We sell field equipment by catalogue to rescue teams, wildlife wardens and small survey firms. They ask for an observation quadcopter with a gimbal camera that one person can carry, fly and look after.

1. We expect to sell 120 a year.
2. It must stay in the air for 27 minutes without payload.
3. It must also lift 1 kg of the customer's own equipment, fixed under the body. Laden, it must stay below 4 kg, the limit of the class our customers may fly.
4. With the rotors turning it must fit in a square of 700 mm. Standing on the ground it may be 250 mm high.
5. It must give daylight and thermal pictures by day and night. The camera must turn at least 120 degrees to each side. Looking ahead, it must reach from straight down to at least 30 degrees above the horizon, and keep the picture level in banks of up to 35 degrees.
6. On flat ground the camera must stay at least 15 mm clear at every angle it can take.
7. One person must be able to change the battery without tools or loose parts. Our customers' chargers are for packs of 14.8 V nominal.
8. A damaged rotor with its support must be replaceable by itself, with hand tools and without opening the body. It must not be possible to connect it so that it turns the wrong way.
9. Each rotor's mounting must stand an upward pull of 20 N, and the landing gear a hard landing with payload.
10. It must follow people and vehicles by itself. It must sense obstacles ahead, above and to both sides, and its height when landing.
11. The operator must be able to stop all rotors at any time. If the radio link is lost, the aircraft must come back.
12. It is flown in dry weather at up to 30 °C.

---

**What has to be lifted, and for how long**

I budget 2.38 kg for the bare aircraft, so 3.38 kg with payload, or 33.2 N. The blades turn beside the body, not above it, so their discs must stay about 25 mm off a flank 38 mm from the centreline. In the 700 mm square, four rotors then have room for a blade radius of 143 mm. Six, three in a row on each side, have room for 115 mm. That is 0.26 m² of disc against 0.25 m², so two more arms would gain nothing, and four rotors win.

I choose 11 inch propellers, 140 mm in radius, on a 574 mm motor diagonal. With 9.5 inch ones on 520 mm, hovering would take about 14 % more power, and the pack would be empty in less than 26 minutes. The four discs cover 0.246 m², and ideal hover power is 23.35^1.5 / √(2 × 1.2 × 0.246) = 147 W. Rotors at 65 % and motors with controller at about 80 % make 52 % from pack to air. That takes 283 W, and with 25 W for the electronics 308 W in all.

Twenty-seven minutes then take 139 Wh. Four 5 Ah cells in series hold 74 Wh, enough for about 18 minutes even with 0.34 kg less to lift. Eight cells, two in parallel, hold 148 Wh at 14.8 V and weigh 680 g as a pack.

**Thrust in hand**

Each motor turns 950 rpm/V and is held to 12 V. At 25 A its winding drops 2.2 V, which leaves about 9,300 rpm, and I count on 9,200. With 0.24 N m that is 231 W at the shaft. At 65 % rotor efficiency the thrust is (0.65 × 231 × √(2 × 1.2 × 0.062))^(2/3) = 15 N. Four give 60 N, 1.8 times the laden weight. Four times 25 A is 100 A, within the 115 A limit set in the flight controller and the pack's 120 A. The motors take 25 A for half a minute only, so full throttle is for bursts.

**Arms that come off one at a time**

A 20 N pull acts 233 mm outside the flank, a moment of 4.7 N m. A 10 × 8 mm carbon tube has a section modulus of 58 mm³, so it sees 80 MPa. A solid nylon arm 14.5 mm square would weigh about 52 g against 10.8 g. It would have about a third of the stiffness (6 against 17 N m², at 1.7 and 60 GPa).

The tube is bonded into a printed motor mount, and two hollow steel dowels set its angle. At the root, an aluminium cap with a dowel clamps it against the chassis. Its two screws are reached through 4 mm holes in the belly plate, and its plug through a 41 mm hatch. Plugs for the two directions of rotation have different keys, so no motor can be connected to turn the wrong way. Propellers screw on against their own rotation, and the speed controller never brakes, as braking would loosen them.

**A camera under the nose, sunk into the body**

The pan motor hangs from a plate on four silicone dampers, and the plate stands inside the nose. With the whole gimbal under a flat belly, its control board would have to come down 35 mm and the legs grow by as much. The height would go from 225 to 260 mm, over the limit.

Three direct-drive motors turn the camera. I take 90°/s, reached in 0.1 s, or 15.7 rad/s²:

- Pan: about 0.29 kg at 50 mm needs 11 mN m; the motor is rated 50.
- Roll: about 0.23 kg within 40 mm needs at most 6 mN m; rated 25.
- Tilt: a 0.18 kg ball, taken as solid and 39 mm in radius, needs about 1.7 mN m; rated 25.

This holds only if the ball is balanced. A 24 g brass bar sits 18 mm to the right of centre against the tilt motor on the left. Without it the roll motor would hold 4 mN m all the time. A second brass weight behind balances the lenses.

A slip ring would allow endless pan, but would have to pass two USB pictures. The brief asks for 120° each way, so the leads run through the hollow shafts and a stop ends the travel just past 140°.

**Legs outside the camera's sweep**

Both legs of a side and their rail are one part. The legs splay 24° and put the feet 173 mm apart over all. The front pair stands outside the circle that the camera sweeps as it pans. With 100 N on one foot, three times the laden weight, a front leg sees about 22 MPa at its root, half of what printed nylon bears.

**A battery that is pushed in and drawn out**

The pack slides in from the tail, and a latch on its end cap catches the roof of the bay. The thumb presses the latch while two fingers pull a lip. The plug floats 1 mm in the cap, and a hood guides it on to the socket, so the contacts don't carry the pack. Pulling the pack out also isolates the aircraft.

**Twenty nylon parts at 120 a year**

At this volume a mould for each of twenty different nylon parts isn't justified, so they are sintered from PA12 powder. That frees the shapes for ducts, bosses and lugs, but loose seats need 0.4 mm of play. Where alignment matters I cut afterwards: the tube seats are reamed to 10.1 mm, and the tilt axis seats are bored. Machine screws in nylon get heat-set inserts or pass through to metal. Self-tapping screws of 2.2 mm hold light parts and join the halves of fork and ball. Plates are laser-cut 1.5 mm aluminium 6061. Clamps and heat sink are milled; nut bars, lens rings and idler shaft are turned.

**Electronics, leads and air**

Motors, cells, flight controller, GNSS receiver, speed controller, radio, stop receiver, vision computer, cameras and five rangefinders are bought. A power board feeds the flight controller at 5 V and the gimbal at 12 V from separate converters. Motor leads run inside the tubes. The 8 W computer has a finned sink with a fan. A blower draws air through the radio's fins and out at the tail.

**A second way to stop the rotors**

With the radio alone, nobody could stop the rotors once its link is lost. So the throttle signals pass through a second receiver, taped to the roof of the battery bay. On command from its own hand transmitter at 868 MHz it cuts them without the flight controller, and the rotors run down. If only this second link fails, they keep turning.

Over 1 km in the open the path takes 91 dB. I allow 20 dB more for small antennas and the body round them. Of 14 dBm sent, −97 dBm then arrive, and the receiver needs −110 dBm. The flight controller keeps the aircraft within 1 km of its take-off, and the manual tells the operator to stay there and keep it in sight, as a hill can shut out both commands.

**Building and servicing it**

Deck and chassis are joined first, then the arms go in. Their clamps are tightened with all motors square on a setting plate. The belly plate with its boards follows, then the legs. The gimbal is built and tried on the bench, and goes in from below on four screws. The inner frame with the electronics and the cover close the body.

**Check against the brief**

1. 120 a year: the processes suit it; not costed.
2. 27 minutes: not shown yet, to be tested. 147 / 0.52 + 25 = 308 W empty a full pack in 29 minutes, so 27 minutes leave only 6 % of it. At 48 % efficiency instead of 52 % it would just miss, and then the aircraft must get lighter or its cells hold more. With payload I expect at most 18 minutes.
3. 1 kg, below 4 kg: met at 3.38 kg by the mass budget; to be weighed. The payload hangs on four M3 nuts in the belly plate.
4. Size: met, 686 mm square and 225 mm high.
5. Camera travel: met while the nose is level, 140° each side, 90° down, 40° up, 40° of roll. Looking up toward a front rotor, it sees the rotor; looking aside and back, it sees the legs. With the nose over 10° down it looks up less than 30°, and with the nose up, not straight down: the tilt stop must open further, unless the buyer, still to be asked, needs less. Pictures: met, with a 4K camera for daylight and a 640 × 512 thermal core for day and night.
6. Ground clearance: met without sag, 18 mm at the worst angle, about 50° down, where the chin reaches 46 mm below the ball's centre. Sag of the dampers is to be tested; beyond 3 mm the legs must grow.
7. Battery change and 14.8 V: met, as one latch frees the pack with its cap and plug, and four cells in series give 4 × 3.7 V.
8. Rotor replacement and keyed plugs: met. A new arm must be squared on a flat plate, and a payload that covers the hatch must come off first. The outer screws of the front clamps need a ball-ended key, as the root of the leg grazes a straight one.
9. 20 N: met in the tube, where 20 N × 258 mm at the root's dowel hole make at most 89 MPa, and four times that at the hole's edge is still below the roughly 500 MPa such tube bears; the bonded joint and the printed chassis round the tube are to be tested. So is the hard landing.
10. Tracking and sensing: sensors fitted in all five directions, none to the rear. They reach 8 m on light surfaces and much less on dark ones in sunlight, enough only for slow flight. When it flies by itself, the flight controller holds it to a speed from which it stops short of a dark obstacle in full sun, and never lets it back up; braking tests against such an obstacle set that speed before release, and faster vehicles will get away, as will anyone who goes beyond 1 km from take-off. So following vehicles stays open: the buyer has yet to name their speed, and more of it needs a sensor ahead with longer reach. One laser beam each way, usually 2 to 4° wide, doesn't cover the 686 mm span, which takes 5° even at 8 m. An obstacle in front of a rotor can be missed, so sensors with a wider field must replace these. Tracking is to be tested.
11. Stop: met by the sum within 1 km in the open, also while the radio link is lost, as the second receiver has its own hand transmitter, which comes with the aircraft. Both ways of stopping, and the range of the second, are to be tested. Behind a hill both can fail, so "at any time" isn't met there: the aircraft must learn to turn back as soon as the second link weakens, for which that receiver must report its signal strength. Return: flown by flight controller and GNSS receiver; to be tested.
12. 30 °C: to be tested. Dry weather only, as hatch and vents are open and the ball is sealed by 0.8 mm gaps alone.

One more limit: the pan arm passes about 15 mm under the belly at the front payload screws, so a payload must be thin there.

**Tests before release**

Three tests come first: the range of the second stop and the braking that sets the speed limit, for people's safety, and the hover, for the 27 minutes. The others named above must be passed before release too.

design.py (build123d, millimetres) builds the pieces and their assembly, and ends with product, the parts list, where each made piece names the folder of its shop programs. Its other words: bodies: what moves as one, the first standing still; joins: how the copies of a body hold; joints: a tree, each at 0 in the pose drawn; cables: drawn only; order: each copy with the way it comes from, and how far; show: about six seconds of the product at work; carries: the load of its use; yearly: how many are made in a year; spec: the ratings, loads, sizes and flows of such a product; drives: what moves each axis; tools: tool points with their payload; balances: it walks, flies, swims or balances. Part 1 of 4:

FILE: design.py
"""Observation quadcopter with a three-axis ball gimbal. x to the nose, y to the left, z up."""

import functools
import math

from build123d import *


# ---- Standard parts
CLEAR = {2: 2.2, 2.5: 2.7, 3: 3.4}  # clearance holes
PRINTED_CLEAR = 2.4  # for M2 in sintered nylon
TAP_DRILL, PITCH = {2: 1.6, 3: 2.5}, {2: 0.4, 2.5: 0.45, 3: 0.5, 6: 1}
INSERT_HOLE, INSERT_L = {2: 3, 2.5: 3.5, 3: 4}, 4  # heat-set inserts
TAPPING_PILOT, TAPPING_CLEAR = 1.7, 2.5  # ST 2.2 screws in nylon
CLINCH_HOLE = 4.2  # self-clinching nuts and standoffs, M2.5 and M3
BOARD_T = 1.6
STACK = 30.5  # the 30.5 mm board stack pattern, M3
LEAD_IN, EDGE_BREAK = 0.4, 0.3
PRINT_PLAY = 0.4  # of a seat in sintered nylon, which strays by 0.25
BORED_PLAY = 0.05  # of a seat that is bored after printing

# ---- Fuselage; its heights count from the underside of the belly plate
BELLY_Z = 117
PLATE_T, CHASSIS_H = 1.5, 15
DECK_Z = PLATE_T + CHASSIS_H
DECK_TOP = DECK_Z + PLATE_T
NOSE_X, NOSE_HALF, TAIL_X, TAIL_HALF, HALF = 120.5, 29, -151.5, 27, 38
TAPER_FORE, TAPER_AFT = 72, -88  # the flanks are parallel between these
NOSE_EDGE_R = 3
CHASSIS_AFT, CHASSIS_FORE, CHASSIS_WALL = -112, 52, 2.5
GIMBAL_BAY_R = 38
BOSS_D, BOSS_Y = 8, 32.5
GUSSETS, GUSSET_DEPTH = [(-19, -4, 4, 19), (-92, -62, -40, -36)], 5  # the wall is thickened between the arms and behind them: x of the corners
LUG_X, HORN_X = (-95, -62, 0), 45
LUG_HOLES = [(x, side * BOSS_Y) for x in LUG_X for side in (1, -1)]
HORN_HOLES = [(HORN_X, side * BOSS_Y) for side in (1, -1)]
FRAME_HOLES, BELLY_HOLES, RAIL_HOLES = LUG_HOLES + HORN_HOLES, LUG_HOLES[:2], LUG_HOLES[2:4] + HORN_HOLES
AIR_INLET_D, LEAD_WAY, LEAD_WAY_X = 7, (15, 23, 14.2), (-24, -29)
HATCH_D, HATCH_LAND_R, KEY_HOLE = 41, 6.5, 4  # an arm is unplugged and unclamped through the belly
BELLY_VENT_X, NOSE_VENT_X, TAIL_VENT_Z, VENT = -68, (109, 115.3), (69.3, 73.7), (28, 3)
PAYLOAD_X, PAYLOAD_PITCH, PAYLOAD_Y = -7, 78, (7, 23)  # four M3 nuts for a payload: the front pair and the rear pair
PAYLOAD_RELIEFS = [(7.2, 2), (4, 6)]  # diameter and depth of the room for a front nut, and for its screw

# ---- Cover
COVER_WALL, ROOF_Z = 2, 88
ROOF_TAIL, ROOF_HUMP, ROOF_RIDGE = (TAIL_X, 82.5), (-124, 88), (-97, 91.3)
ROOF_FORE = [(-55, ROOF_Z), (68, ROOF_Z), (NOSE_X - 1, 83.5), (NOSE_X + 1, 80.5)]
# Bevel along the roof: x, then y and z of its upper and of its lower edge.
BEVEL_AFT = [(-156, 8, 80.8, 26, 73.5), (-114, 18.5, 89.5, 36.5, 77.5), (-72, 25, 89.5, 38, 80), (-30, 32, 88.3, 39, 84)]
BEVEL_FORE = [(0, 32, 88.3, 39, 84), (32, 29.5, 88, 38, 81), (64, 25, 88, 38, 76.5), (96, 20.5, 85.5, 36, 70.5), (128, 13.5, 82.7, 27.5, 69)]
# Steep shoulder facet: x, then its half width at the two heights.
SHOULDER_Z = (59, 89)
SHOULDER = [(-140, 52, 31), (-98, 46.5, 29.3), (-54, 42, 28.7), (-10, 39.5, 30.3), (40, 37.7, 29.4), (85, 37.3, 29.3), (128, 36, 30)]
GRIP_NOTCH = [(TAIL_X, 52), (-141, 54.5), (-141, 59), (TAIL_X, 66)]
PUCK_X, SEAT_Z, SEAT_FOOT_R, SEAT_NECK_R, SEAT_FLARE_R = -9.5, 96.5, 42, 21, 31
PUCK_HOLES = [(12 * math.cos(math.radians(a)), 12 * math.sin(math.radians(a))) for a in (0, 120, 240)]
PUCK_CABLE_D = 9
PUCK_LAMPS, PUCK_LAMP, PUCK_RIM_LAMP = [(15, 0), (20, 127), (20, -127)], (8, 2.5), 38  # radius and angle of each, their size; degrees of rim
POCKETS = [(x, side * 29) for x in (-50.5, 48.5) for side in (1, -1)]
POCKET_D, POCKET_FLOOR, COLUMN_TOP, COLUMN_H, PILOT_H = 7.5, 2.5, 68, 12, 1.5
EYE_D, EYE_PITCH, EYE_Z, EYE_CHAMFER = 9, 10.4, 48, 0.5  # rangefinder windows
SIDE_EYE_X, ROOF_EYE_X = -11.5, 52
ALTIMETER_X = -116
EAR_PITCH, EAR_T, SENSOR_FRONT, SENSOR_BACK, SENSOR_BODY = 30, 2, 6, 5, (24, 21)
SENSOR_DEPTH = COVER_WALL + 0.6 + SENSOR_FRONT  # from the skin to the seat of the ears

# ---- Legs
RAIL_H, RAIL_W, LEG_SPLAY, LEG_EDGE_R, LEG_ROOT_R = 8, 11, 24, 2.2, 14
RAIL_TAPER_X, RAIL_TIP_H = 30, 5.5
LEGS = [(-1, 19, 15.5, RAIL_W, 20.3), (-87.5, 20, 17.5, 13, -31.5)]  # x at the root, width at the root and at the foot, thickness, sweep forward
LEG_SCREW_SEAT, LEG_SCREW_BORE, HEAD_POCKET = 4, 7.4, (6.5, 2.2)
LEG_LUG_X, LEG_LUG_Y, LEG_LUG_W, LEG_LUG_EDGE, PILLAR_D = (0, -80), 22.5, 22, 8, 10  # a lug inboard of each leg takes the moment of its splay
LEG_LUG_R = (7.5, 3)  # the front lug is rounded, to leave the hatch free
FORE_LEG_HOLES, AFT_LEG_HOLES = ([(x, side * LEG_LUG_Y) for side in (1, -1)] for x in LEG_LUG_X)
ANTENNA, ANTENNA_DROP, ANTENNA_SINK, COAX_D, COAX_GROOVE, COAX_DROP = (40, 8, 1), 55, 1.2, 1.1, 1.5, 14  # in the inner face of each rear leg

# ---- Arms and rotors, in the order of the quad X numbers: front right, rear left, front left, rear right
MOTOR_R = 287
ARM_ANGLES, BLADE_ANGLES, HANDS = (-45, 135, 45, -135), (-8, 43, -39, -35), (1, 1, -1, -1)
TUBE_D, TUBE_BORE, TUBE_SEAT, TUBE_Z, TUBE_ROOT, TUBE_L = 10, 8, 10.1, 10.5, 21, 247
CLAMP_L, CLAMP_W, CLAMP_H, CLAMP_GAP, CLAMP_PITCH, CLAMP_SEAT, CLAMP_BORE, CLAMP_CORNER_R = 16, 25, 7, 0.8, 17, 4, 6, 2
DOWEL_D, DOWEL_L, DOWEL_HOLE, DOWEL_SEAT = 3, 4, 2.98, 3.02  # ISO 2338 3 x 4; reamed holes in the clamp and in the tube
DECK_STANDOFF_H = 6
CLAMP_R = TUBE_ROOT + CLAMP_L / 2
COLLAR_W, COLLAR_MOUTH = 16, 0.6
SLEEVE, SLEEVE_L, CUP_D, CUP_BORE, CUP_FLOOR, CUP_BLEND_R, MOUNT_EDGE_R = 14.5, 57, 33, 28.5, 4, 15, 1.2
BOLT_X = (-48.5, -36)  # from the motor's axis
HOLLOW_DOWEL, HOLLOW_DOWEL_SEAT = (3.1, 3.98, 4), 4  # bore, diameter and length; its reamed holes in mount and tube
NUT_BAR_D, NUT_BAR_L, NUT_BAR_FLAT, NUT_BAR_TOP = 7.9, 20.5, -1, SLEEVE / 2 - HOLLOW_DOWEL[2]  # the leads pass under one flat, the dowels stand on the other
# The keyed three-pole connector in the root of each tube, which passes the collar with it: diameters and lengths
SOCKET_SPIGOT, SOCKET_FLANGE, PLUG_NOSE, PLUG_GRIP = (7.9, 6), (9.6, 1), (6.6, 5), (9, 8)
PHASE_PIN, PHASE_PCD, PHASE_KEY, PHASE_CODE, PHASE_LEAD_D = (2, 4.5), 3.8, (0.9, 0.7), 20, 1.8  # the key is turned by the code to one side for each hand of motor
LIMITER_D, LIMITER_BORE, LIMITER_GRIP, SHAFT_RELIEF, REAMER_RELIEF = 5, 3.2, 0.08, 7, 4
MOTOR_VENT_R, MOTOR_VENT = 10, (6, 3)  # four slots in the motor's base, and under them
MOTOR_HOLES = [(r * math.cos(math.radians(a)), r * math.sin(math.radians(a))) for r, a in ((8, 45), (9.5, 135), (8, 225), (9.5, 315))]  # 16 x 19, M3
MOTOR_SEAT = CUP_FLOOR - SLEEVE / 2
CAN_D, CAN_TOP, PROP_SEAT, STUD_L = 27, 24, 31.5, 7
COLLAR_FLATS, BELL_FLUTES, BELL_FLUTE = 8, 36, (0.9, 1.4, 6.1)  # spanner flats under the hub; flutes round the bell: width, height, foot
PROP_R, TIP_R, HUB_D, HUB_H, HUB_NUT_D = 140, 5.7, 14.5, 8.7, 10.5
# Blade: radius, y and z of the leading and of the trailing edge, thickness.
BLADE = [(5, 4, 6.3, -4, 2.7, 3.4), (14, 8.2, 7.2, -9, 0.8, 2.7), (23, 10.6, 7.7, -16.5, -1.6, 2.3), (32, 11, 7.8, -18.8, -2.1, 2.2),
         (77, 8.9, 7.3, -13, 2.3, 1.6), (131, 5.8, 7, -5.7, 6, 0.9), (PROP_R, 3.2, 6.9, -4.2, 6.5, 0.7)]

# ---- Battery, and the inner frame that bridges it
PACK_L, PACK_W, PACK_H, PACK_AFT, PACK_PLAY = 143, 46, 44, -97, 0.5  # eight 21700 cells, placed to balance the gimbal
PAD, PAD_T, PAD_SQUEEZE, PAD_SINK = (20, 12), 5, 1.5, 1.5  # soft foam: about 15 N as squeezed
FRAME_WALL, LUG_T = 1.6, 2
BAY_HALF, BAY_TOP, PAD_SEAT = PACK_W / 2 + PACK_PLAY, DECK_TOP + PACK_H + PACK_PLAY, PACK_AFT + PACK_L + PAD_T - PAD_SQUEEZE
BAY_FORE, PACK_TOP, PACK_MIDDLE = PAD_SEAT - PAD_SINK, DECK_TOP + PACK_H, DECK_TOP + PACK_H / 2
FRAME_HALF, FRAME_TOP, FRAME_FORE = BAY_HALF + FRAME_WALL, BAY_TOP + FRAME_WALL, BAY_FORE + FRAME_WALL
MOUTH_X, MOUTH_Z, MOUTH_FLARE, LINTEL_FORE, LINTEL_TOP = TAIL_X + COVER_WALL + PRINT_PLAY, (2.7, 65.2), 0.7, -110, 66  # the funnel of the bay
RAMP_TOP_X, RAMP_Y, ROOF_FLARE_X = -131, 16.5, -141
HOOK_X, HOOK_Z, HOOK_OUT, HOOK_W = (-53, 8), (22.5, 39), 33.6, 3  # hooks that carry the leads along the frame
SIDE_WINDOWS = [(-122, 22), (-96, 20), (-72, 20), (-39, 10), (25, 22)]  # x, length
TOP_WINDOWS = [(-27, 10, 34), (0, 20, 20), (33, 18, 34)]  # x, length, width
SHELF_Z, SHELF_FORE, BEAM_Z, SMALL_BOSS_D = 48, 105.6, (42, 53), 5.5
CAP_FOOT_FORE, CAP_PLAY, CAP_RIM, PACK_LEAD_Z = -134.5, 0.1, 3, 23.5
GRIP_FORE, GRIP_Z, GRIP_LIP_T = -130, (27.6, 45), 2.4  # the fingers hook behind the lip over this opening
LATCH_ROOT, LATCH_TIP, LATCH_W, LATCH_T, LATCH_GAP = -101, -159.5, 20, 3, 1  # 7 N on its tip free the pack
BARB_X, BARB_H, BARB_ANGLE = -135, 2.3, 20
BARB_TOE = BARB_X + BARB_H / math.tan(math.radians(BARB_ANGLE))
OVERTRAVEL, BUFFER_Y, BUFFER_Z = 0.8, 12.5, 6  # so far past its latch the cap meets two buffers of the frame
GUIDE_TIP, GUIDE_T, GUIDE_PLAY, GUIDE_TAPER = -124, 2.5, 0.15, (3, 1.7)  # the hood of the plug's carrier finds the socket before the plug does
XT60_W, XT60_H, XT60_PITCH, XT60_GRIP, XT60_NOSE, XT60_CHAMFER, XT60_MOUTH, XT60_CUP = 15.6, 8.2, 7.2, 8, 7.5, 0.5, -134, 4  # XT60
PLUG_FLOAT, PLUG_GAP = 1, 1.3  # the plug floats so far each way across the bay, and stops so far short of its socket's shoulder
PLUG_WALL, PLUG_LUG, PLUG_LEAD_Y, FOOT_HALF, FOOT_RIM = 1.2, (3, 13), 6.8, 15.5, 1.5  # its carrier: wall, length and reach of the lugs; half widths of lead way and foot
PLUG_X = XT60_MOUTH - PLUG_GAP
PLUG_BACK, GUIDE_HALF = PLUG_X - XT60_GRIP - PLUG_WALL, XT60_W / 2 + GUIDE_PLAY + GUIDE_T

# ---- Boards and electronics
STANDOFF_H = 5
POWER_X, POWER_SIZE, POWER_PITCH = -107, 46, 39
POWER_PLUG_X, POWER_PLUG_Y, HEAVY_PAD = (-9.5, 2.7), 19.6, (18.5, 6)  # from the board's middle
ESC_X, ESC_SIZE = -61, (42, 40)
PHASE_X, PHASE_PITCH = ESC_X + ESC_SIZE[0] / 2 - 2, 2.4  # the twelve motor pads
CAPACITOR_X, CAPACITOR, CAPACITOR_LEGS = -81.5, (8, 16), (3, 3.5, 0.6)  # can; reach, pitch and wire of its legs
SADDLE, SADDLE_FLOOR, SADDLE_LIP, SADDLE_GLUE = (10, 5.6, 2.1), 0.9, 1, 0.1  # the can is bonded into it
BOARDS_TOP = STANDOFF_H + BOARD_T
CAPACITOR_Z = BOARDS_TOP + SADDLE_FLOOR + SADDLE_GLUE + CAPACITOR[0] / 2
XT60_Z = BOARDS_TOP + XT60_H / 2
PLUG_FOOT, PLUG_TOP = BOARDS_TOP - PRINT_PLAY / 2 - PLUG_WALL, BOARDS_TOP + XT60_H + GUIDE_PLAY + GUIDE_T
KEEPER_Z = (PLUG_FOOT - PLUG_FLOAT - FRAME_WALL, PLUG_FOOT - PLUG_FLOAT)
XT60_PIN_X, XT60_PIN_D, HEAVY_PAD_D = XT60_MOUTH + 16.35, 2.7, 3  # XT60PW-M
RISER_Y, POWER_RISER_X, ESC_RISER_X = 30, -105.2, -71  # where cables pass the deck
DECK_BUSHES = [(POWER_RISER_X, RISER_Y), (POWER_RISER_X, -RISER_Y), (ESC_RISER_X, -RISER_Y)]
DOWN_STANDOFF_H, BELLY_BUSHES = 8, [(-100, 19.5), (-100, -19.5)]
BUSH_BORE, BUSH_D, BUSH_HOLE, BUSH_FLANGE = 5.5, 6.8, 7, (9, 0.8)  # nylon cable bush
CONTROLLER_SEAT, GROMMET_T = 69, 2
SHOULDER_SCREW, SHOULDER_HEAD = (3, 5, 3.8), (5, 2)  # diameter and length of the shoulder, length of its M2 thread; head
CONTROLLER_Z = CONTROLLER_SEAT + (SHOULDER_SCREW[1] - BOARD_T) / 2  # the shoulder leaves each flange of a grommet squeezed by 15 %
RADIO_X, RADIO_SEAT, RADIO_PITCH, RADIO_BODY = -84, 69, (45, 28), (40, 34, 13)
CUTOFF_X, CUTOFF, CUTOFF_Z = -43, (20, 28, 7), FRAME_TOP + 5  # the stop receiver on the roof of the bay: place, size and height of its plugs
BLOWER_X, BLOWER, BLOWER_H = -125, 30, 10
# Rooms of the air duct, at the tail vents, over the blower and over the radio: half width, then x and z along the roof
DUCT_ROOMS = [(14.2, [(MOUTH_X, 75.3), (-140.2, 75.3)]), (15.2, [(-140.2, 76.1), (-137.5, 76.1), (-128, 81.2), (LINTEL_FORE, 82.5)]), (17.4, [(LINTEL_FORE, 82.5), (-78, 82.5)])]
DUCT_WALL, DUCT_SEAT, DUCT_HOLES = 1.2, 69.5, [(-116, 20), (-116, -20)]
COMPUTER_X, COMPUTER, COMPUTER_PITCH, COMPUTER_SEAT, CHIP_TOP, SINK_SEAT = 80, (46, 40), (39, 33), 53.6, 4.8, 5.6
THERMAL_PAD = (17, 17, 1)  # squeezed by a fifth
SINK_BASE, SINK_H, FAN, FAN_H, FAN_PITCH, FAN_TAP_L, FAN_DRILL_L = 2.5, 10, 30, 7, 24, 6, 7.5
SINK_SLOTS, SINK_SLOT_W, FIN_T, FAN_BOSS = 10, 2, 1, 5
FAN_HOLES = [(FAN_PITCH / 2, FAN_PITCH / 2), (-FAN_PITCH / 2, -FAN_PITCH / 2)]

# ---- Gimbal; its sizes count from the middle of the ball
PAN_X, BALL_AHEAD, BALL_Z = 78, 15, 64
PAN, TILT = -18, -30
ROLL_LEAN = 6  # the roll axis rises toward its motor
PAN_RANGE, ROLL_RANGE, TILT_RANGE, STOP_MARGIN = 140, 40, (-40, 90), 3
DAMPER_PITCH, DAMPER_NECK, DAMPER_H = (40, 44), 5.5, 10.5
CARRIER, CARRIER_BORE, CARRIER_TAB, CARRIER_Z = (51.2, 56), 42, 10, DECK_Z - PLATE_T  # the whole gimbal comes off with this plate
CARRIER_HOLES = [(x, side * y) for x, y in ((-9, 31), (31, 22)) for side in (1, -1)]
DECK_OPENING, DECK_WAIST = (54, 58, 7), (24, 4)
GIMBAL_PLATE, GIMBAL_PLATE_Z = (52, 56), DECK_Z + DAMPER_H
GIMBAL_BOARD, GIMBAL_BOARD_PITCH, GIMBAL_STANDOFF_H, GIMBAL_BOARD_HOLE = (48, 52), (40, 24), 6, 7
GIMBAL_MOTOR_D, HOLLOW_D, MOTOR_PLAY, STATOR_PCD, ROTOR_PCD = 27.5, 6, 1, 16, 12  # 22-size gimbal motors, M2
PAN_MOTOR_L, FLAT_MOTOR_L, FLANGE_T = 20, 13, 3.6
PAN_FACE = BELLY_Z + GIMBAL_PLATE_Z - PAN_MOTOR_L - BALL_Z
PAN_HUB_D, PAN_HUB_H, HUB_FLOOR, SCREW_BORE = 28, 9, 2.5, 4.4
STOP_R, STOP_WALL, STOP_LUG = 17, 3, 30  # pan stop: radius and wall; the lugs of roll and tilt span so many degrees
STOP_PIN_L, STOP_HEADROOM, PAN_LEAD_ANGLE = 10, 4.5, 15  # the pan motor's lead leaves its flange over the wall and beside the pin
PAN_ARM_W, PAN_ARM_EDGE_R, DUCT_W = 13, 2.5, 5.8
# Side views of the pan arm and of its duct: the corners at the hub, then those at the foot, which leans with the roll axis.
PAN_ARM = [(-24, 56), (-16, 56), (-16, 51.2)], [(-53, 17), (-53, 8), (-71, 8), (-71, 26)]
DUCT = [(-16, 58.2), (-16, 53.6)], [(-58.3, 27), (-58.3, 13.5), (-61.2, 13.5), (-61.2, 19), (-64.6, 19), (-64.6, 8), (-68.6, 8), (-68.6, 25.2)]
ROLL_FACE, DRUM_D, DRUM_FORE, DRUM_FLOOR, ROLL_CAP_L, ROLL_CAP_WALL, ROLL_CAP_SEAT = -48.5, 35, -51.3, 2, 10, 1.5, 3
DRUM_AFT = ROLL_FACE - FLAT_MOTOR_L - DRUM_FLOOR
BALL_R, BALL_HALF, BALL_FLAT, BALL_WALL, GAP = 39, 34, 28, 1.8, 0.8
FORK_H, FORK_HUB_D, FORK_HUB_FORE, FORK_AFT, FORK_FORE = 13, 33, -42, -50.5, -44
FORK_OUT, FORK_T, FORK_KNEE, FORK_CORNER = 35, 3.5, -27, 26
FORK_LAP, LAP_T, LAP_FORE, LAP_HOLES = (-17.5, -23.5), 2.8, -40.5, [(-20.5, 4.2), (-20.5, -4.2)]
LAP_PIN_D, LAP_PIN_L, LAP_PIN_HOLE, LAP_PIN_FLOOR = 2, 8, 2, -14  # ISO 2338 2 x 8, half in each face of the lap
GROOVE, HARNESS_W, HOOK_GAP, FORK_LEAD_X = 2.2, 4, 1, FORK_FORE - 0.6  # the groove of the ball's leads is the wider one
LEAD_COVER, LEAD_COVER_X = (8, 1), (-40, -15.4)  # width and thickness; its ends
TILT_DRUM_D, TILT_CAP_T, EYE_BOSS_D, FORK_EYE_D, EYE_CAP_D, EYE_CAP_T = 31, 1, 30, 23, 20, 1.2
TILT_DRUM_END = BALL_FLAT + FLAT_MOTOR_L + DRUM_FLOOR
ROTOR_PILOT, STATOR_PILOT = 1.5, 3  # depths of the tilt motor's bored seats
TILT_FACE = BALL_FLAT - ROTOR_PILOT
TILT_FLOOR = TILT_FACE + FLAT_MOTOR_L
BEARING_BORE, BEARING_D, BEARING_SEAT, BEARING_W = 10, 19, 19.05, 5  # bearing 6800
IDLER_FLANGE_D, IDLER_FLANGE_T, IDLER_BORE, IDLER_PITCH, IDLER_FIT = 20, 3, 7, 15, 0.025
IDLER_SEAT = BALL_FLAT + GAP + IDLER_FLANGE_T
TILT_LUG_R, TILT_LUG_H = (11.3, 14.3), 1.7
CHEEK_D, CHEEK_T, BEARING_HUB_D = 34, 2.5, 33
SHELL_HOLES = [(side * y, z) for y, z in ((14.5, 28), (19, -27.5)) for side in (1, -1)]
SHELL_BOSS_D, SHELL_BOSS_L, SHELL_SCREW_SEAT, SPIGOT_D = 8, 14, 3, 4.2
SHELL_FLOAT = 0.8  # the upper two spigots and the cheeks place the front shell; the lower two have so much more room, and their screws half of it
SHELL_NOTCH_X = -17.5  # a notch blunts the lip where each upper screw's bore runs out of the skin
FACE_X, CHIN_X, SHELL_ROOM_FORE = 33, 35, 25.5
# Half outlines (y, z) of the hood round the upper lens and of the chin round the lower one, at the root and at the face.
HOOD_ROOT_X, CHIN_ROOT_X = 14, 20
HOOD = [(14.5, 32.3), (21, 19), (26.5, 3), (10, -4)], [(12, 31.3), (16.5, 23), (19, 3.5), (8, -4)]
CHIN = [(24.5, 3.5), (22, -15), (8.5, -30.5)], [(19.5, 2), (15.8, -17.5), (6.5, -28)]
CHIN_DIP, CHIN_TIP = -2.2, (-32, -29.5)
# The arrowhead groove in each temple, and mirrored in each jaw.
FLASH = [(4, 29.3), (11.5, 28), (23.5, 17.3), (22.7, 16.3), (12, 20.6), (2, 22.3), (2, 23.2), (12.2, 21.5), (20.6, 18.2), (11, 26.8), (4, 28)]
DAY_Z, DAY_RING, DAY_STEPS = 14, (31, 2.5), [(28.6, 0.5), (24.5, 1), (20.5, 1.5), (16, 2.5)]  # ring: diameter, length; steps: diameter, depth
THERMAL_Z, THERMAL_RING, THERMAL_STEPS = -15.5, (25, 6.5), [(23, 1.5), (21, 3), (19, 4.5), (17, 5.7), (15, 6.5)]
WINDOW_D, WINDOW_T, LENS_WAY_D = 18, 1, 15.5
DAY_CAMERA, THERMAL_CORE = (22, 9, 16, 21, 23.7), (21, 13, 20, 18.25, 24.5)  # width and depth of the body, diameter and end of the barrel, end of the nose
DAY_LENS, THERMAL_LENS, SEAL_T = (12, 1.8), (14, 2.5), 5  # diameter, height
CAMERA_FRAME_X, CAMERA_FRAME, CAMERA_WINGS, CAMERA_FRAME_PITCH, CAMERA_PITCH = 2, (22, 52), (41, 31), (34, 24), 15
GYRO_X, GYRO_SIZE, GYRO_T, GYRO_HOLES = -24, 27, 1, [(10.5, 10.5), (-10.5, -10.5)]
WEIGHT_X, WEIGHT_AT, WEIGHT_D, WEIGHT_L = -34.2, (-3, 4), 18, 8.5  # with the bar it balances the ball about the tilt axis
BAR_X, BAR = -4, (22, 8, 16)  # in the right cheek; it balances the tilt motor about the roll axis
BEARING_HUB_END = BEARING_W + 1.2 - BALL_FLAT
GYRO_PLUG, CAMERA_PLUGS, CAMERA_SOCKET = (-10, -1), [(1.5, 10), (-1.5, -10)], (5, 3, 2.5)
USB_PLUG, USB_PORTS = (4, 2, 4), (2.5, -2.5)  # 4.5 across its corners, it passes the 5.5 bores, and goes half way into its socket; places on the computer
CAMERA_LEAD_D, GYRO_LEAD_D = 1.4, 0.7
GIMBAL_PLUGS = {"pan": (15, 0), "roll": (-12, -19), "tilt": (-12, 19), "ball": (-17, 0), "power": (8.6, 22.6), "computer": (10, -22.6)}

ADD, CUT, COMMON = Mode.ADD, Mode.SUBTRACT, Mode.INTERSECT
STANDING = (Align.CENTER, Align.CENTER, Align.MIN)
SIDES = (1, -1)
X, Y, Z = Vector(1, 0, 0), Vector(0, 1, 0), Vector(0, 0, 1)


def grid(pitch, x=0):
    """Four holes on a rectangle."""
    a, b = pitch if isinstance(pitch, tuple) else (pitch, pitch)
    return [(x + i * a / 2, j * b / 2) for i in SIDES for j in SIDES]


def on_circle(pcd):
    """Four holes on a pitch circle, at 45 degrees."""
    return grid(pcd * math.sqrt(0.5))


def polar(r, angle):
    return r * math.cos(math.radians(angle)), r * math.sin(math.radians(angle))


def mirrored(half):
    """A whole outline from its half on the positive side."""
    return [*half, *[(-u, v) for u, v in half[::-1]]]


def outline(points, plane=Plane.XY):
    with BuildSketch(plane) as sketch:
        with BuildLine():
            Polyline(*points, close=True)
        make_face()
    return sketch.sketch


def block(x, y, z, mode=ADD):
    """A box between two values along each axis."""
    with Locations((sum(x) / 2, sum(y) / 2, sum(z) / 2)):
        Box(abs(x[1] - x[0]), abs(y[1] - y[0]), abs(z[1] - z[0]), mode=mode)


def rods(starts, way, d, length, mode=ADD):
    """Bosses or holes from each start along a way."""
    with Locations(*[Plane(start, z_dir=way) for start in starts]):
        Cylinder(d / 2, length, align=STANDING, mode=mode)


def posts(points, d, z0, z1, mode=ADD):
    rods([(x, y, z0) for x, y in points], Z, d, z1 - z0, mode)


def sinks(mouths, way, d, depth):
    """90 degree countersinks and lead-ins, d across at the mouth."""
    with Locations(*[Plane(mouth, z_dir=way) for mouth in mouths]):
        Cone(d / 2, d / 2 - depth, depth, align=STANDING, mode=CUT)


def turned(points):
    """Revolves an outline (radius, z) about z."""
    revolve(outline(points, Plane.XZ), Axis.Z)


def sector(r0, r1, middle, span, plane):
    with BuildSketch(plane) as sketch:
        with BuildLine():
            CenterArc((0, 0), r0, middle - span / 2, span)
            CenterArc((0, 0), r1, middle - span / 2, span)
            for end in (middle - span / 2, middle + span / 2):
                Line(polar(r0, end), polar(r1, end))
        make_face()
    return sketch.sketch


# ---------------------------------------------------------------- Fuselage


def plan(z, inset=0):
    """The fuselage seen from above."""
    with BuildSketch(Plane.XY.offset(z)) as sketch:
        with BuildLine():
            for side in SIDES:
                TangentArc((TAPER_AFT, side * HALF), (TAIL_X, side * TAIL_HALF), tangent=(-1, 0))
                Line((TAPER_AFT, side * HALF), (TAPER_FORE, side * HALF))
                TangentArc((TAPER_FORE, side * HALF), (NOSE_X, side * NOSE_HALF), tangent=(1, 0))
            Line((TAIL_X, -TAIL_HALF), (TAIL_X, TAIL_HALF))
            Line((NOSE_X, -NOSE_HALF), (NOSE_X, NOSE_HALF))
        make_face()
        fillet(sketch.vertices().group_by(Axis.X)[-1], NOSE_EDGE_R)
        if inset:
            offset(amount=-inset, kind=Kind.INTERSECTION)
    return sketch.sketch


def bevel_section(row, side, wall):
    x, y0, z0, y1, z1 = row
    over, slope, drop = 7, (z0 - z1) / (y1 - y0), 1.3 * wall
    inner, outer, sky = side * (y0 - over), side * (y1 + over), SEAT_Z + 10
    return outline([(inner, z0 + over * slope - drop), (outer, z1 - over * slope - drop), (outer, sky), (inner, sky)], Plane.YZ.offset(x))


def shoulder_section(row, side, wall):
    x, low, high = row
    (z0, z1), lean, inset, far = SHOULDER_Z, (low - high) / 2, 1.1 * wall, side * 2 * HALF
    rise = (z1 - z0) / 2
    return outline([(side * (low + lean - inset), z0 - rise), (side * (high - lean - inset), z1 + rise), (far, z1 + rise), (far, z0 - rise)], Plane.YZ.offset(x))


@functools.cache
def hull(wall):
    """The faceted body of the cover, or with a wall the room inside it."""
    with BuildPart() as body:
        extrude(plan(PLATE_T - wall, wall), amount=SEAT_Z)
        with BuildSketch(Plane.XZ):
            with BuildLine():
                aft = [(ROOF_TAIL[0] - 1, ROOF_TAIL[1] - wall), *[(x, z - wall) for x, z in (ROOF_HUMP, ROOF_RIDGE)]]
                ThreePointArc(*aft)
                Polyline(aft[-1], *[(x, z - wall) for x, z in ROOF_FORE], (ROOF_FORE[-1][0], -10), (aft[0][0], -10), aft[0])
            make_face()
        extrude(amount=2 * HALF, both=True, mode=COMMON)
        for rows in (BEVEL_AFT, BEVEL_FORE):
            for side in SIDES:
                loft([bevel_section(row, side, wall) for row in rows], mode=CUT)
        # The flared seat of the puck
        with BuildSketch(Plane.XZ.shift_origin((PUCK_X, 0, 0))):
            with BuildLine():
                foot, neck = (SEAT_FOOT_R - wall / 2, ROOF_Z - 0.1 - wall), (SEAT_NECK_R - wall / 2, SEAT_Z - wall)
                RadiusArc(foot, neck, SEAT_FLARE_R)
                Polyline(neck, (0, neck[1]), (0, foot[1] - 5), (foot[0] - 6, foot[1] - 5), foot)
            make_face()
        revolve(axis=Axis((PUCK_X, 0, 0), Z))
        for side in SIDES:
            loft([shoulder_section(row, side, wall) for row in SHOULDER], mode=CUT)
    return body.part


def make_cover():
    eyes = [side * EYE_PITCH / 2 for side in SIDES]
    with BuildPart() as room:
        add(hull(COVER_WALL))
        posts(POCKETS, POCKET_D + 3.7, COLUMN_TOP - PILOT_H, SEAT_Z, CUT)
    with BuildPart() as cover:
        add(hull(0))
        add(room.part, mode=CUT)
        # It stands on the deck, and behind the deck on the belly plate
        block((CHASSIS_AFT - PRINT_PLAY, NOSE_X + 1), (-2 * HALF, 2 * HALF), (0, DECK_TOP), CUT)
        extrude(outline([(TAIL_X - 1, GRIP_NOTCH[0][1]), *GRIP_NOTCH, (TAIL_X - 1, GRIP_NOTCH[-1][1])], Plane.XZ), amount=HALF, both=True, mode=CUT)
        block((TAIL_X - 1, CAP_FOOT_FORE), (-FRAME_HALF - 0.3, FRAME_HALF + 0.3), (0, LINTEL_TOP + 0.5), CUT)  # battery opening
        with BuildSketch(Plane.YZ.offset(TAIL_X)):  # the warm air leaves above it
            with Locations(*[(0, z) for z in TAIL_VENT_Z]):
                SlotOverall(*VENT)
        extrude(amount=COVER_WALL, mode=CUT)
        # Screw pockets, each with a socket that finds its column
        posts(POCKETS, POCKET_D, COLUMN_TOP + POCKET_FLOOR, SEAT_Z, CUT)
        posts(POCKETS, CLEAR[3], COLUMN_TOP, SEAT_Z, CUT)
        posts(POCKETS, BOSS_D + 0.5, COLUMN_TOP - PILOT_H, COLUMN_TOP, CUT)
        # Rangefinder windows
        rods([(NOSE_X + 1, y, EYE_Z) for y in eyes], -X, EYE_D, 5, CUT)
        rods([(ROOF_EYE_X, y, ROOF_Z + 1) for y in eyes], -Z, EYE_D, 5, CUT)
        rods([(SIDE_EYE_X + x, -HALF - 1, EYE_Z) for x in eyes], Y, EYE_D, 2 * HALF + 2, CUT)
        chamfered = EYE_D + 2 * EYE_CHAMFER, EYE_CHAMFER
        sinks([(NOSE_X, y, EYE_Z) for y in eyes], -X, *chamfered)
        sinks([(ROOF_EYE_X, y, ROOF_Z) for y in eyes], -Z, *chamfered)
        for side in SIDES:
            sinks([(SIDE_EYE_X + x, side * HALF, EYE_Z) for x in eyes], -side * Y, *chamfered)
        posts([(PUCK_X + x, y) for x, y in PUCK_HOLES], CLEAR[2.5], ROOF_Z, SEAT_Z, CUT)
        posts([(PUCK_X, 0)], PUCK_CABLE_D, ROOF_Z, SEAT_Z, CUT)
    return cover.part


def arm_point(angle, r, across, z):
    """A point given along and across an arm."""
    return Vector(r, across, z).rotate(Axis.Z, angle)


CLAMP_HOLES = [tuple(arm_point(angle, CLAMP_R, side * CLAMP_PITCH / 2, 0))[:2] for angle in ARM_ANGLES for side in SIDES]
PAYLOAD_HOLES = [(PAYLOAD_X + end * PAYLOAD_PITCH / 2, side * y) for end, y in zip(SIDES, PAYLOAD_Y) for side in SIDES]
ALTIMETER_HOLES = [(ALTIMETER_X, side * EAR_PITCH / 2) for side in SIDES]
BOARD_HOLES = grid(STACK, ESC_X) + grid(POWER_PITCH, POWER_X)
BELLY_CLINCHES, DECK_CLINCHES = BOARD_HOLES + ALTIMETER_HOLES + PAYLOAD_HOLES + AFT_LEG_HOLES, CLAMP_HOLES + FORE_LEG_HOLES
GIMBAL_HOLES = [(PAN_X + x, y) for x, y in CARRIER_HOLES]


def make_belly_plate():
    with BuildSketch() as hatch:  # it lays the plugs of all four arms open
        Circle(HATCH_D / 2)
        with Locations(*FORE_LEG_HOLES):
            Circle(HATCH_LAND_R, mode=CUT)
        fillet([v for v in hatch.vertices() if abs(v.X) > 1 and abs(v.Y) > 1], 2)
    with BuildPart() as plate:
        with BuildSketch():
            add(plan(0))
            with Locations((CHASSIS_FORE, 0)):
                Rectangle(NOSE_X, 3 * HALF, align=(Align.MIN, Align.CENTER), mode=CUT)
            with Locations((PAN_X, 0)):
                Circle(GIMBAL_BAY_R, mode=CUT)
            with Locations(*BELLY_HOLES, *RAIL_HOLES, *FORE_LEG_HOLES):
                Circle(CLEAR[3] / 2, mode=CUT)
            with Locations(*BELLY_CLINCHES):
                Circle(CLINCH_HOLE / 2, mode=CUT)
            with Locations((BELLY_VENT_X, 0)):  # cooling slots
                with GridLocations(7, 0, 7, 1):
                    SlotOverall(22, 4, rotation=90, mode=CUT)
            with Locations(*BELLY_BUSHES):
                Circle(BUSH_HOLE / 2, mode=CUT)
            # A key reaches each clamp screw, whose head stays captive, and the dowel has room to drop out of its tube
            with Locations(*CLAMP_HOLES, *[polar(CLAMP_R, angle) for angle in ARM_ANGLES]):
                Circle(KEY_HOLE / 2, mode=CUT)
            add(hatch.sketch, mode=CUT)
        extrude(amount=PLATE_T)
    return plate.part


def make_deck():
    with BuildSketch() as opening:  # the gimbal's damped plate and board pass through it
        RectangleRounded(*DECK_OPENING)
        with GridLocations(0, DECK_OPENING[1], 1, 2):
            SlotOverall(*DECK_WAIST, mode=CUT)
    with BuildPart() as plate:
        with BuildSketch():
            add(plan(0))
            with Locations((CHASSIS_AFT, 0)):
                Rectangle(NOSE_X, 3 * HALF, align=(Align.MAX, Align.CENTER), mode=CUT)
            with Locations(*FRAME_HOLES, *GIMBAL_HOLES):
                Circle(CLEAR[3] / 2, mode=CUT)
            with Locations(*DECK_CLINCHES):
                Circle(CLINCH_HOLE / 2, mode=CUT)
            with Locations((PAN_X, 0)):
                add(opening.sketch, mode=CUT)
            with Locations(*DECK_BUSHES):  # cable ways
                Circle(BUSH_HOLE / 2, mode=CUT)
            with Locations(*[(x, 0) for x in NOSE_VENT_X]):  # air for the computer's fan
                SlotOverall(*VENT, rotation=90, mode=CUT)
            with Locations((ESC_X, 0)):  # windows over the boards; a strip stays between capacitor and pack
                RectangleRounded(26, 34, 5, mode=CUT)
            with Locations(*[(POWER_X + 13, side * 13) for side in SIDES]):
                RectangleRounded(26, 14, 5, mode=CUT)
        extrude(amount=PLATE_T)
    return plate.part


def make_chassis():
    saddle_z = TUBE_Z + CLAMP_GAP / 2
    with BuildPart() as chassis:
        extrude(plan(PLATE_T), amount=CHASSIS_H)
        with BuildSketch(Plane.XY.offset(PLATE_T)):
            add(plan(0, CHASSIS_WALL))
            with Locations((HORN_X, 0)):
                Rectangle(NOSE_X, 3 * HALF, align=(Align.MIN, Align.CENTER), mode=CUT)
            with Locations((PAN_X, 0)):
                Circle(GIMBAL_BAY_R + CHASSIS_WALL, mode=CUT)
            with Locations(*FRAME_HOLES):
                Circle(BOSS_D / 2, mode=CUT)
            with PolarLocations(TUBE_ROOT + CLAMP_L + 0.3, 4, 45):  # a collar round each tube
                Rectangle(HALF, COLLAR_W, align=(Align.MIN, Align.CENTER), mode=CUT)
        extrude(amount=CHASSIS_H, mode=CUT)
        # A web ties the saddles of the four root clamps together, and a cross beam the middle bosses; ahead of the clamps the chassis is solid
        with BuildSketch(Plane.XY.offset(saddle_z)):
            Rectangle(2 * HALF, 2 * HALF - CHASSIS_WALL)
            Circle(TUBE_ROOT, mode=CUT)
            with Locations((LUG_X[1], 0)):
                Rectangle(BOSS_D, 2 * BOSS_Y)
        extrude(amount=DECK_Z - saddle_z)
        with BuildSketch(Plane.XY.offset(PLATE_T)):
            with Locations((TUBE_ROOT, 0)):
                Rectangle(HORN_X - TUBE_ROOT, 2 * HALF - CHASSIS_WALL, align=(Align.MIN, Align.CENTER))
            with PolarLocations(TUBE_ROOT + CLAMP_L + 0.3, 4, 45):
                Rectangle(2 * CLAMP_L, CLAMP_W + 0.6, align=(Align.MAX, Align.CENTER), mode=CUT)
        extrude(amount=CHASSIS_H)
        # The bolts of the front legs pass up through two pillars into the deck
        posts(FORE_LEG_HOLES, PILLAR_D, PLATE_T, DECK_Z)
        for x, y in FORE_LEG_HOLES:
            block((x - CHASSIS_WALL, x + CHASSIS_WALL), (y, math.copysign(BOSS_Y, y)), (PLATE_T, DECK_Z))
        for corners in GUSSETS:
            for side in SIDES:
                gusset = [(x, side * (HALF - CHASSIS_WALL - depth)) for x, depth in zip(corners, (-1, GUSSET_DEPTH, GUSSET_DEPTH, -1))]
                extrude(outline(gusset, Plane.XY.offset(PLATE_T)), amount=CHASSIS_H, dir=Z)
        narrow, wide, height = LEAD_WAY  # the way of the motor leads widens toward the speed controller
        way = [(narrow / 2, 0), (narrow / 2, LEAD_WAY_X[0]), (wide / 2, LEAD_WAY_X[1]), (wide / 2, -HALF)]
        extrude(outline([(x, y) for y, x in mirrored(way)]), amount=height, dir=Z, mode=CUT)
        block((CHASSIS_AFT, CHASSIS_FORE), (-2 * HALF, 2 * HALF), (0, DECK_TOP), COMMON)
        posts([(PAN_X, 0)], 2 * GIMBAL_BAY_R, 0, DECK_TOP, CUT)
        rods([(0, 0, PLATE_T + CHASSIS_H / 2)], X, AIR_INLET_D, PAN_X, CUT)
        for angle in ARM_ANGLES:
            way = arm_point(angle, 1, 0, 0)
            rods([arm_point(angle, TUBE_ROOT - 1, 0, TUBE_Z)], way, TUBE_D, CLAMP_L + 2, CUT)
            rods([arm_point(angle, TUBE_ROOT + CLAMP_L, 0, TUBE_Z)], way, TUBE_SEAT, HALF, CUT)
            # The bore meets the flank at a slant, and its lead-in follows that mouth
            side = math.copysign(1, way.Y)
            mouths = []
            for y, flare in ((HALF - COLLAR_MOUTH, -0.1), (HALF, COLLAR_MOUTH)):
                with BuildSketch(Plane((y * way.X / abs(way.Y), side * y, TUBE_Z), x_dir=X, z_dir=side * Y), mode=Mode.PRIVATE) as mouth:
                    Ellipse(TUBE_SEAT / 2 / abs(way.Y) + flare, TUBE_SEAT / 2 + flare / 2)
                mouths.append(mouth.sketch)
            loft(mouths, mode=CUT)
        for d, depth in PAYLOAD_RELIEFS:
            posts(PAYLOAD_HOLES[:2], d, PLATE_T, PLATE_T + depth, CUT)
        posts(FRAME_HOLES, INSERT_HOLE[3], 0, DECK_TOP, CUT)
        posts(DECK_CLINCHES, CLINCH_HOLE + PRINT_PLAY, 0, DECK_TOP, CUT)
    return chassis.part


def make_root_clamp():
    """Its origin is on the tube's axis; its dowel keeps the tube from twisting"""
    top, holes = -CLAMP_GAP / 2, [(0, side * CLAMP_PITCH / 2) for side in SIDES]
    with BuildPart() as clamp:
        with BuildSketch(Plane.XY.offset(top)):
            RectangleRounded(CLAMP_L, CLAMP_W, CLAMP_CORNER_R)
        extrude(amount=-CLAMP_H)
        rods([(-CLAMP_L, 0, 0)], X, TUBE_D, 2 * CLAMP_L, CUT)
        posts([(0, 0)], DOWEL_HOLE, top - CLAMP_H, top, CUT)
        posts(holes, CLEAR[3], top - CLAMP_H, top, CUT)
        posts(holes, CLAMP_BORE, top - CLAMP_H, top - CLAMP_SEAT, CUT)
    return clamp.part


def rail_section(z, width=RAIL_W):
    """The strip along the right flank."""
    with BuildSketch(Plane.XY.offset(z)) as strip:
        add(plan(0))
        with Locations((0, width)):
            add(plan(0), mode=CUT)
        with Locations((TAIL_X, -TAIL_HALF / 2)):
            Rectangle(CHASSIS_FORE - TAIL_X, HALF, align=(Align.MIN, Align.MAX), mode=COMMON)
    return strip.sketch


def leg(root_x, root_w, foot_w, thickness, sweep):
    """A right leg: the rail's strip carried down along the leg, and trimmed to its side view."""
    drop, lean = BELLY_Z - RAIL_H, math.tan(math.radians(sweep))
    way = Vector(lean, -math.tan(math.radians(LEG_SPLAY)), -1)
    crotch, reach = 0.5 - RAIL_H, 40
    with BuildPart() as body:
        with Locations(way * -RAIL_H):
            strip = add(rail_section(-RAIL_H, thickness), mode=Mode.PRIVATE)
        extrude(strip, amount=(way * BELLY_Z).length, dir=way)
        with BuildSketch(Plane.XZ) as side_view:
            foot_x = root_x + lean * drop
            add(outline([(root_x - reach, 0), (root_x - reach, crotch), (root_x - root_w / 2, crotch), (foot_x - foot_w / 2, -BELLY_Z), (foot_x + foot_w / 2, -BELLY_Z),
                         (root_x + root_w / 2, crotch), (root_x + reach, crotch), (root_x + reach, 0)]))
            fillet([v for v in side_view.vertices() if abs(v.Y - crotch) < 0.1 and abs(v.X - root_x) < root_w], LEG_ROOT_R)
        extrude(amount=BELLY_Z, mode=COMMON)
        fillet([e for e in body.edges() if e.length > drop / 2 and abs(e.center().X - root_x - lean * (crotch - e.center().Z)) > foot_w / 3], LEG_EDGE_R)
        block((-2 * NOSE_X, NOSE_X), (-BELLY_Z, 0), (-RAIL_H, 1), CUT)
    return body.part


def leg_face(side, drop):
    """A place on the inner face of a rear leg, so far under the rail: x runs down the leg, and z out of the face."""
    root_x, _, _, thickness, sweep = LEGS[1]
    splay = math.tan(math.radians(LEG_SPLAY))
    way = Vector(math.tan(math.radians(sweep)), side * splay, -1)
    return Location(Plane(Vector(root_x, side * (HALF - thickness), -RAIL_H) + way * drop, x_dir=way, z_dir=(0, -side, -splay)))

@functools.cache
def make_right_leg_frame():
    holes, heads, keys = ([(x, y) for x, y in points if y < 0] for points in (RAIL_HOLES + FORE_LEG_HOLES + AFT_LEG_HOLES, BELLY_HOLES, CLAMP_HOLES))
    antenna, coax = leg_face(-1, ANTENNA_DROP), leg_face(-1, COAX_DROP)
    with BuildPart() as frame:
        extrude(rail_section(-RAIL_H), amount=RAIL_H)
        for row in LEGS:
            add(leg(*row))
        # The rail is as thick as the rear leg where that meets it, and runs out toward the nose
        root_x, _, _, thickness, _ = LEGS[1]
        with BuildSketch(Plane.XY.offset(-RAIL_H)):
            add(rail_section(0, thickness))
            with Locations((root_x, 0)):
                Rectangle(4 * LEG_ROOT_R, 2 * HALF, mode=COMMON)
        extrude(amount=RAIL_H)
        with BuildSketch(Plane.XY.offset(-RAIL_H)):  # lugs
            for x, r in zip(LEG_LUG_X, LEG_LUG_R):
                with Locations((x, -LEG_LUG_Y)):
                    RectangleRounded(LEG_LUG_W, 2 * LEG_LUG_EDGE, r)
        extrude(amount=RAIL_H)
        extrude(outline([(RAIL_TAPER_X, -RAIL_H), (CHASSIS_FORE, -RAIL_TIP_H), (CHASSIS_FORE, -RAIL_H)], Plane.XZ), amount=HALF, both=True, mode=CUT)
        posts([(PAN_X, 0)], 2 * GIMBAL_BAY_R, -RAIL_H, 0, CUT)
        posts(holes, CLEAR[3], -RAIL_H, 0, CUT)
        posts(holes, LEG_SCREW_BORE, -BELLY_Z, -LEG_SCREW_SEAT, CUT)
        posts(heads, HEAD_POCKET[0], -HEAD_POCKET[1], 0, CUT)
        posts(keys, KEY_HOLE + PRINT_PLAY, -RAIL_H - 1, 0, CUT)
        # Bed of the antenna and groove of its feed
        with Locations(antenna):
            Box(ANTENNA[0] + 1, ANTENNA[1] + 0.6, 2 * ANTENNA_SINK, mode=CUT)
        with Locations(coax):
            Box((antenna.position - coax.position).length, COAX_GROOVE, 2 * COAX_GROOVE, align=(Align.MIN, Align.CENTER, Align.CENTER), mode=CUT)
    return frame.part


def make_left_leg_frame():
    """The mirror image of the right one"""
    with BuildPart() as frame:
        add(mirror(make_right_leg_frame(), Plane.XZ, mode=Mode.PRIVATE))
    return frame.part


def make_inner_frame():
    """Battery tunnel and carrier of the electronics"""
    ears = [side * EAR_PITCH / 2 for side in SIDES]
    side_seat, nose_seat, roof_seat = HALF - SENSOR_DEPTH, NOSE_X - SENSOR_DEPTH, ROOF_Z - SENSOR_DEPTH
    shelf_top, across = SHELF_Z + FRAME_WALL, (-FRAME_HALF, FRAME_HALF)
    computer, radio = grid(COMPUTER_PITCH, COMPUTER_X), grid(RADIO_PITCH, RADIO_X)
    foot_z, ledge_x, ledge_z = PLATE_T + PRINT_PLAY, CHASSIS_AFT - PRINT_PLAY, DECK_TOP - FRAME_WALL
    pad_y, pad_z = ((size + PRINT_PLAY) / 2 for size in PAD)
    with BuildPart() as frame:
        block((CHASSIS_AFT, FRAME_FORE), across, (DECK_TOP, FRAME_TOP))
        # Behind the deck it reaches down to the belly and aft to the tail, under a lintel that catches the latch
        extrude(outline([(MOUTH_X, foot_z), (RAMP_TOP_X, foot_z), (RAMP_TOP_X, ledge_z), (ledge_x, ledge_z), (ledge_x, DECK_TOP), (LINTEL_FORE, DECK_TOP), (LINTEL_FORE, LINTEL_TOP),
                         (MOUTH_X, LINTEL_TOP)], Plane.XZ), amount=FRAME_HALF, both=True)
        block((BAY_FORE, PAD_SEAT + FRAME_WALL), (-pad_y - FRAME_WALL, pad_y + FRAME_WALL), (PACK_MIDDLE - pad_z - FRAME_WALL, SHELF_Z))
        for x, y in LUG_HOLES:
            block((x - BOSS_D / 2, x + BOSS_D / 2), (0, math.copysign(HALF - COVER_WALL - 0.6, y)), (DECK_TOP, DECK_TOP + LUG_T))
        posts(POCKETS, BOSS_D, COLUMN_TOP - COLUMN_H, COLUMN_TOP)
        for x, y in POCKETS:
            block((x - BOSS_D / 2 + 1, x + 1), (0, y), (COLUMN_TOP - COLUMN_H, FRAME_TOP))
        # Shelf in the nose, on two beams, and the upright of the nose rangefinder
        block((BAY_FORE, SHELF_FORE), across, (SHELF_Z, shelf_top))
        for side in SIDES:
            extrude(outline([(BAY_FORE, BEAM_Z[0]), (SHELF_FORE, SHELF_Z - 2), (SHELF_FORE, BEAM_Z[1]), (BAY_FORE + 10, BEAM_Z[1]), (BAY_FORE, FRAME_TOP)],
                            Plane.XZ.offset(side * BAY_HALF)), amount=FRAME_WALL, dir=-side * Y)
            rods([(SIDE_EYE_X + x, side * BAY_HALF, EYE_Z) for x in ears], side * Y, SMALL_BOSS_D, side_seat - BAY_HALF)
            for x in HOOK_X:
                (foot, tip), inside = HOOK_Z, HOOK_OUT - FRAME_WALL
                hook = [(BAY_HALF, foot), (HOOK_OUT, foot), (HOOK_OUT, tip), (FRAME_HALF + 2.5, tip), (FRAME_HALF + 2.5, tip - FRAME_WALL), (inside, tip - FRAME_WALL),
                        (inside, foot + FRAME_WALL), (BAY_HALF, foot + FRAME_WALL)]
                extrude(outline([(side * y, z) for y, z in hook], Plane.YZ.offset(x)), amount=HOOK_W / 2, both=True)
        block((SHELF_FORE - FRAME_WALL, SHELF_FORE), across, (EYE_Z - 4, BEAM_Z[1]))
        rods([(SHELF_FORE, y, EYE_Z) for y in ears], X, SMALL_BOSS_D, nose_seat - SHELF_FORE)
        posts([(ROOF_EYE_X, y) for y in ears], SMALL_BOSS_D, SHELF_Z, roof_seat)
        posts(computer, SMALL_BOSS_D + 1.5, SHELF_Z, COMPUTER_SEAT)
        posts(grid(STACK), BOSS_D, BAY_TOP, CONTROLLER_SEAT)
        posts(radio, SMALL_BOSS_D, BAY_TOP, RADIO_SEAT)
        posts(DUCT_HOLES, SMALL_BOSS_D, LINTEL_TOP, DUCT_SEAT)
        block((RADIO_X, RADIO_X + FRAME_WALL), (-RADIO_BODY[1] / 2, RADIO_BODY[1] / 2), (BAY_TOP, RADIO_SEAT - 1))  # sends the air through the radio's fins
        # The bay: two ramps lift the pack over the socket, and roof and sides flare at its mouth
        extrude(outline([(MOUTH_X, MOUTH_Z[0]), (RAMP_TOP_X, DECK_TOP), (BAY_FORE, DECK_TOP), (BAY_FORE, BAY_TOP), (ROOF_FLARE_X, BAY_TOP), (MOUTH_X, MOUTH_Z[1])], Plane.XZ),
                amount=BAY_HALF, both=True, mode=CUT)
        block((MOUTH_X, CHASSIS_AFT), (-RAMP_Y, RAMP_Y), (0, DECK_TOP), CUT)
        for side in SIDES:
            block((CAP_FOOT_FORE + OVERTRAVEL, RAMP_TOP_X), (side * BUFFER_Y, side * BAY_HALF), (BUFFER_Z, DECK_TOP - 3))  # buffers: the end stop of the pack
            extrude(outline([(MOUTH_X, side * (BAY_HALF + MOUTH_FLARE)), (MOUTH_X + 4, side * BAY_HALF), (MOUTH_X, side * BAY_HALF)], Plane.XY.offset(MOUTH_Z[0])),
                    amount=MOUTH_Z[1] - MOUTH_Z[0], dir=Z, mode=CUT)
        extrude(outline(GRIP_NOTCH, Plane.XZ), amount=HALF, both=True, mode=CUT)
        block((BARB_X, BARB_TOE + OVERTRAVEL + 1), (-LATCH_W / 2 - LATCH_GAP, LATCH_W / 2 + LATCH_GAP), (BAY_TOP, BAY_TOP + BARB_H), CUT)
        block((BAY_FORE, PAD_SEAT), (-pad_y, pad_y), (PACK_MIDDLE - pad_z, PACK_MIDDLE + pad_z), CUT)
        with BuildSketch(Plane.XZ):
            for x, length in SIDE_WINDOWS:
                with Locations((x, (DECK_TOP + BAY_TOP) / 2)):
                    RectangleRounded(length, PACK_H - 16, 4)
            with Locations((SIDE_EYE_X, EYE_Z)):
                RectangleRounded(SENSOR_BODY[0] + 0.4, SENSOR_BODY[1] + 0.6, 1)
        extrude(amount=FRAME_HALF, both=True, mode=CUT)
        with BuildSketch(Plane.XY.offset(BAY_TOP)):
            for x, length, width in TOP_WINDOWS:
                with Locations((x, 0)):
                    RectangleRounded(length, width, 4)
        extrude(amount=FRAME_WALL, mode=CUT)
        with BuildSketch(Plane.XY.offset(SHELF_Z)):
            with Locations((COMPUTER_X, 0)):
                RectangleRounded(COMPUTER_PITCH[0] - 10, COMPUTER_PITCH[1], 4)
        extrude(amount=FRAME_WALL, mode=CUT)
        posts(LUG_HOLES, CLEAR[3], DECK_TOP, DECK_TOP + LUG_T, CUT)
        posts(POCKETS, INSERT_HOLE[3], COLUMN_TOP - COLUMN_H, COLUMN_TOP, CUT)
        posts(grid(STACK), INSERT_HOLE[2], CONTROLLER_SEAT - INSERT_L - 1, CONTROLLER_SEAT, CUT)  # blind, over the pack
        posts(computer, INSERT_HOLE[2.5], SHELF_Z, COMPUTER_SEAT, CUT)
        posts(radio, TAPPING_PILOT, BAY_TOP + 1.2, RADIO_SEAT, CUT)
        posts(DUCT_HOLES, TAPPING_PILOT, BAY_TOP + 1.2, DUCT_SEAT, CUT)
        posts([(ROOF_EYE_X, y) for y in ears], TAPPING_PILOT, roof_seat - 6, roof_seat, CUT)
        rods([(nose_seat, y, EYE_Z) for y in ears], -X, TAPPING_PILOT, 6, CUT)
        for side in SIDES:
            rods([(SIDE_EYE_X + x, side * (BAY_HALF + 0.9), EYE_Z) for x in ears], side * Y, TAPPING_PILOT, HALF, CUT)
    return frame.part
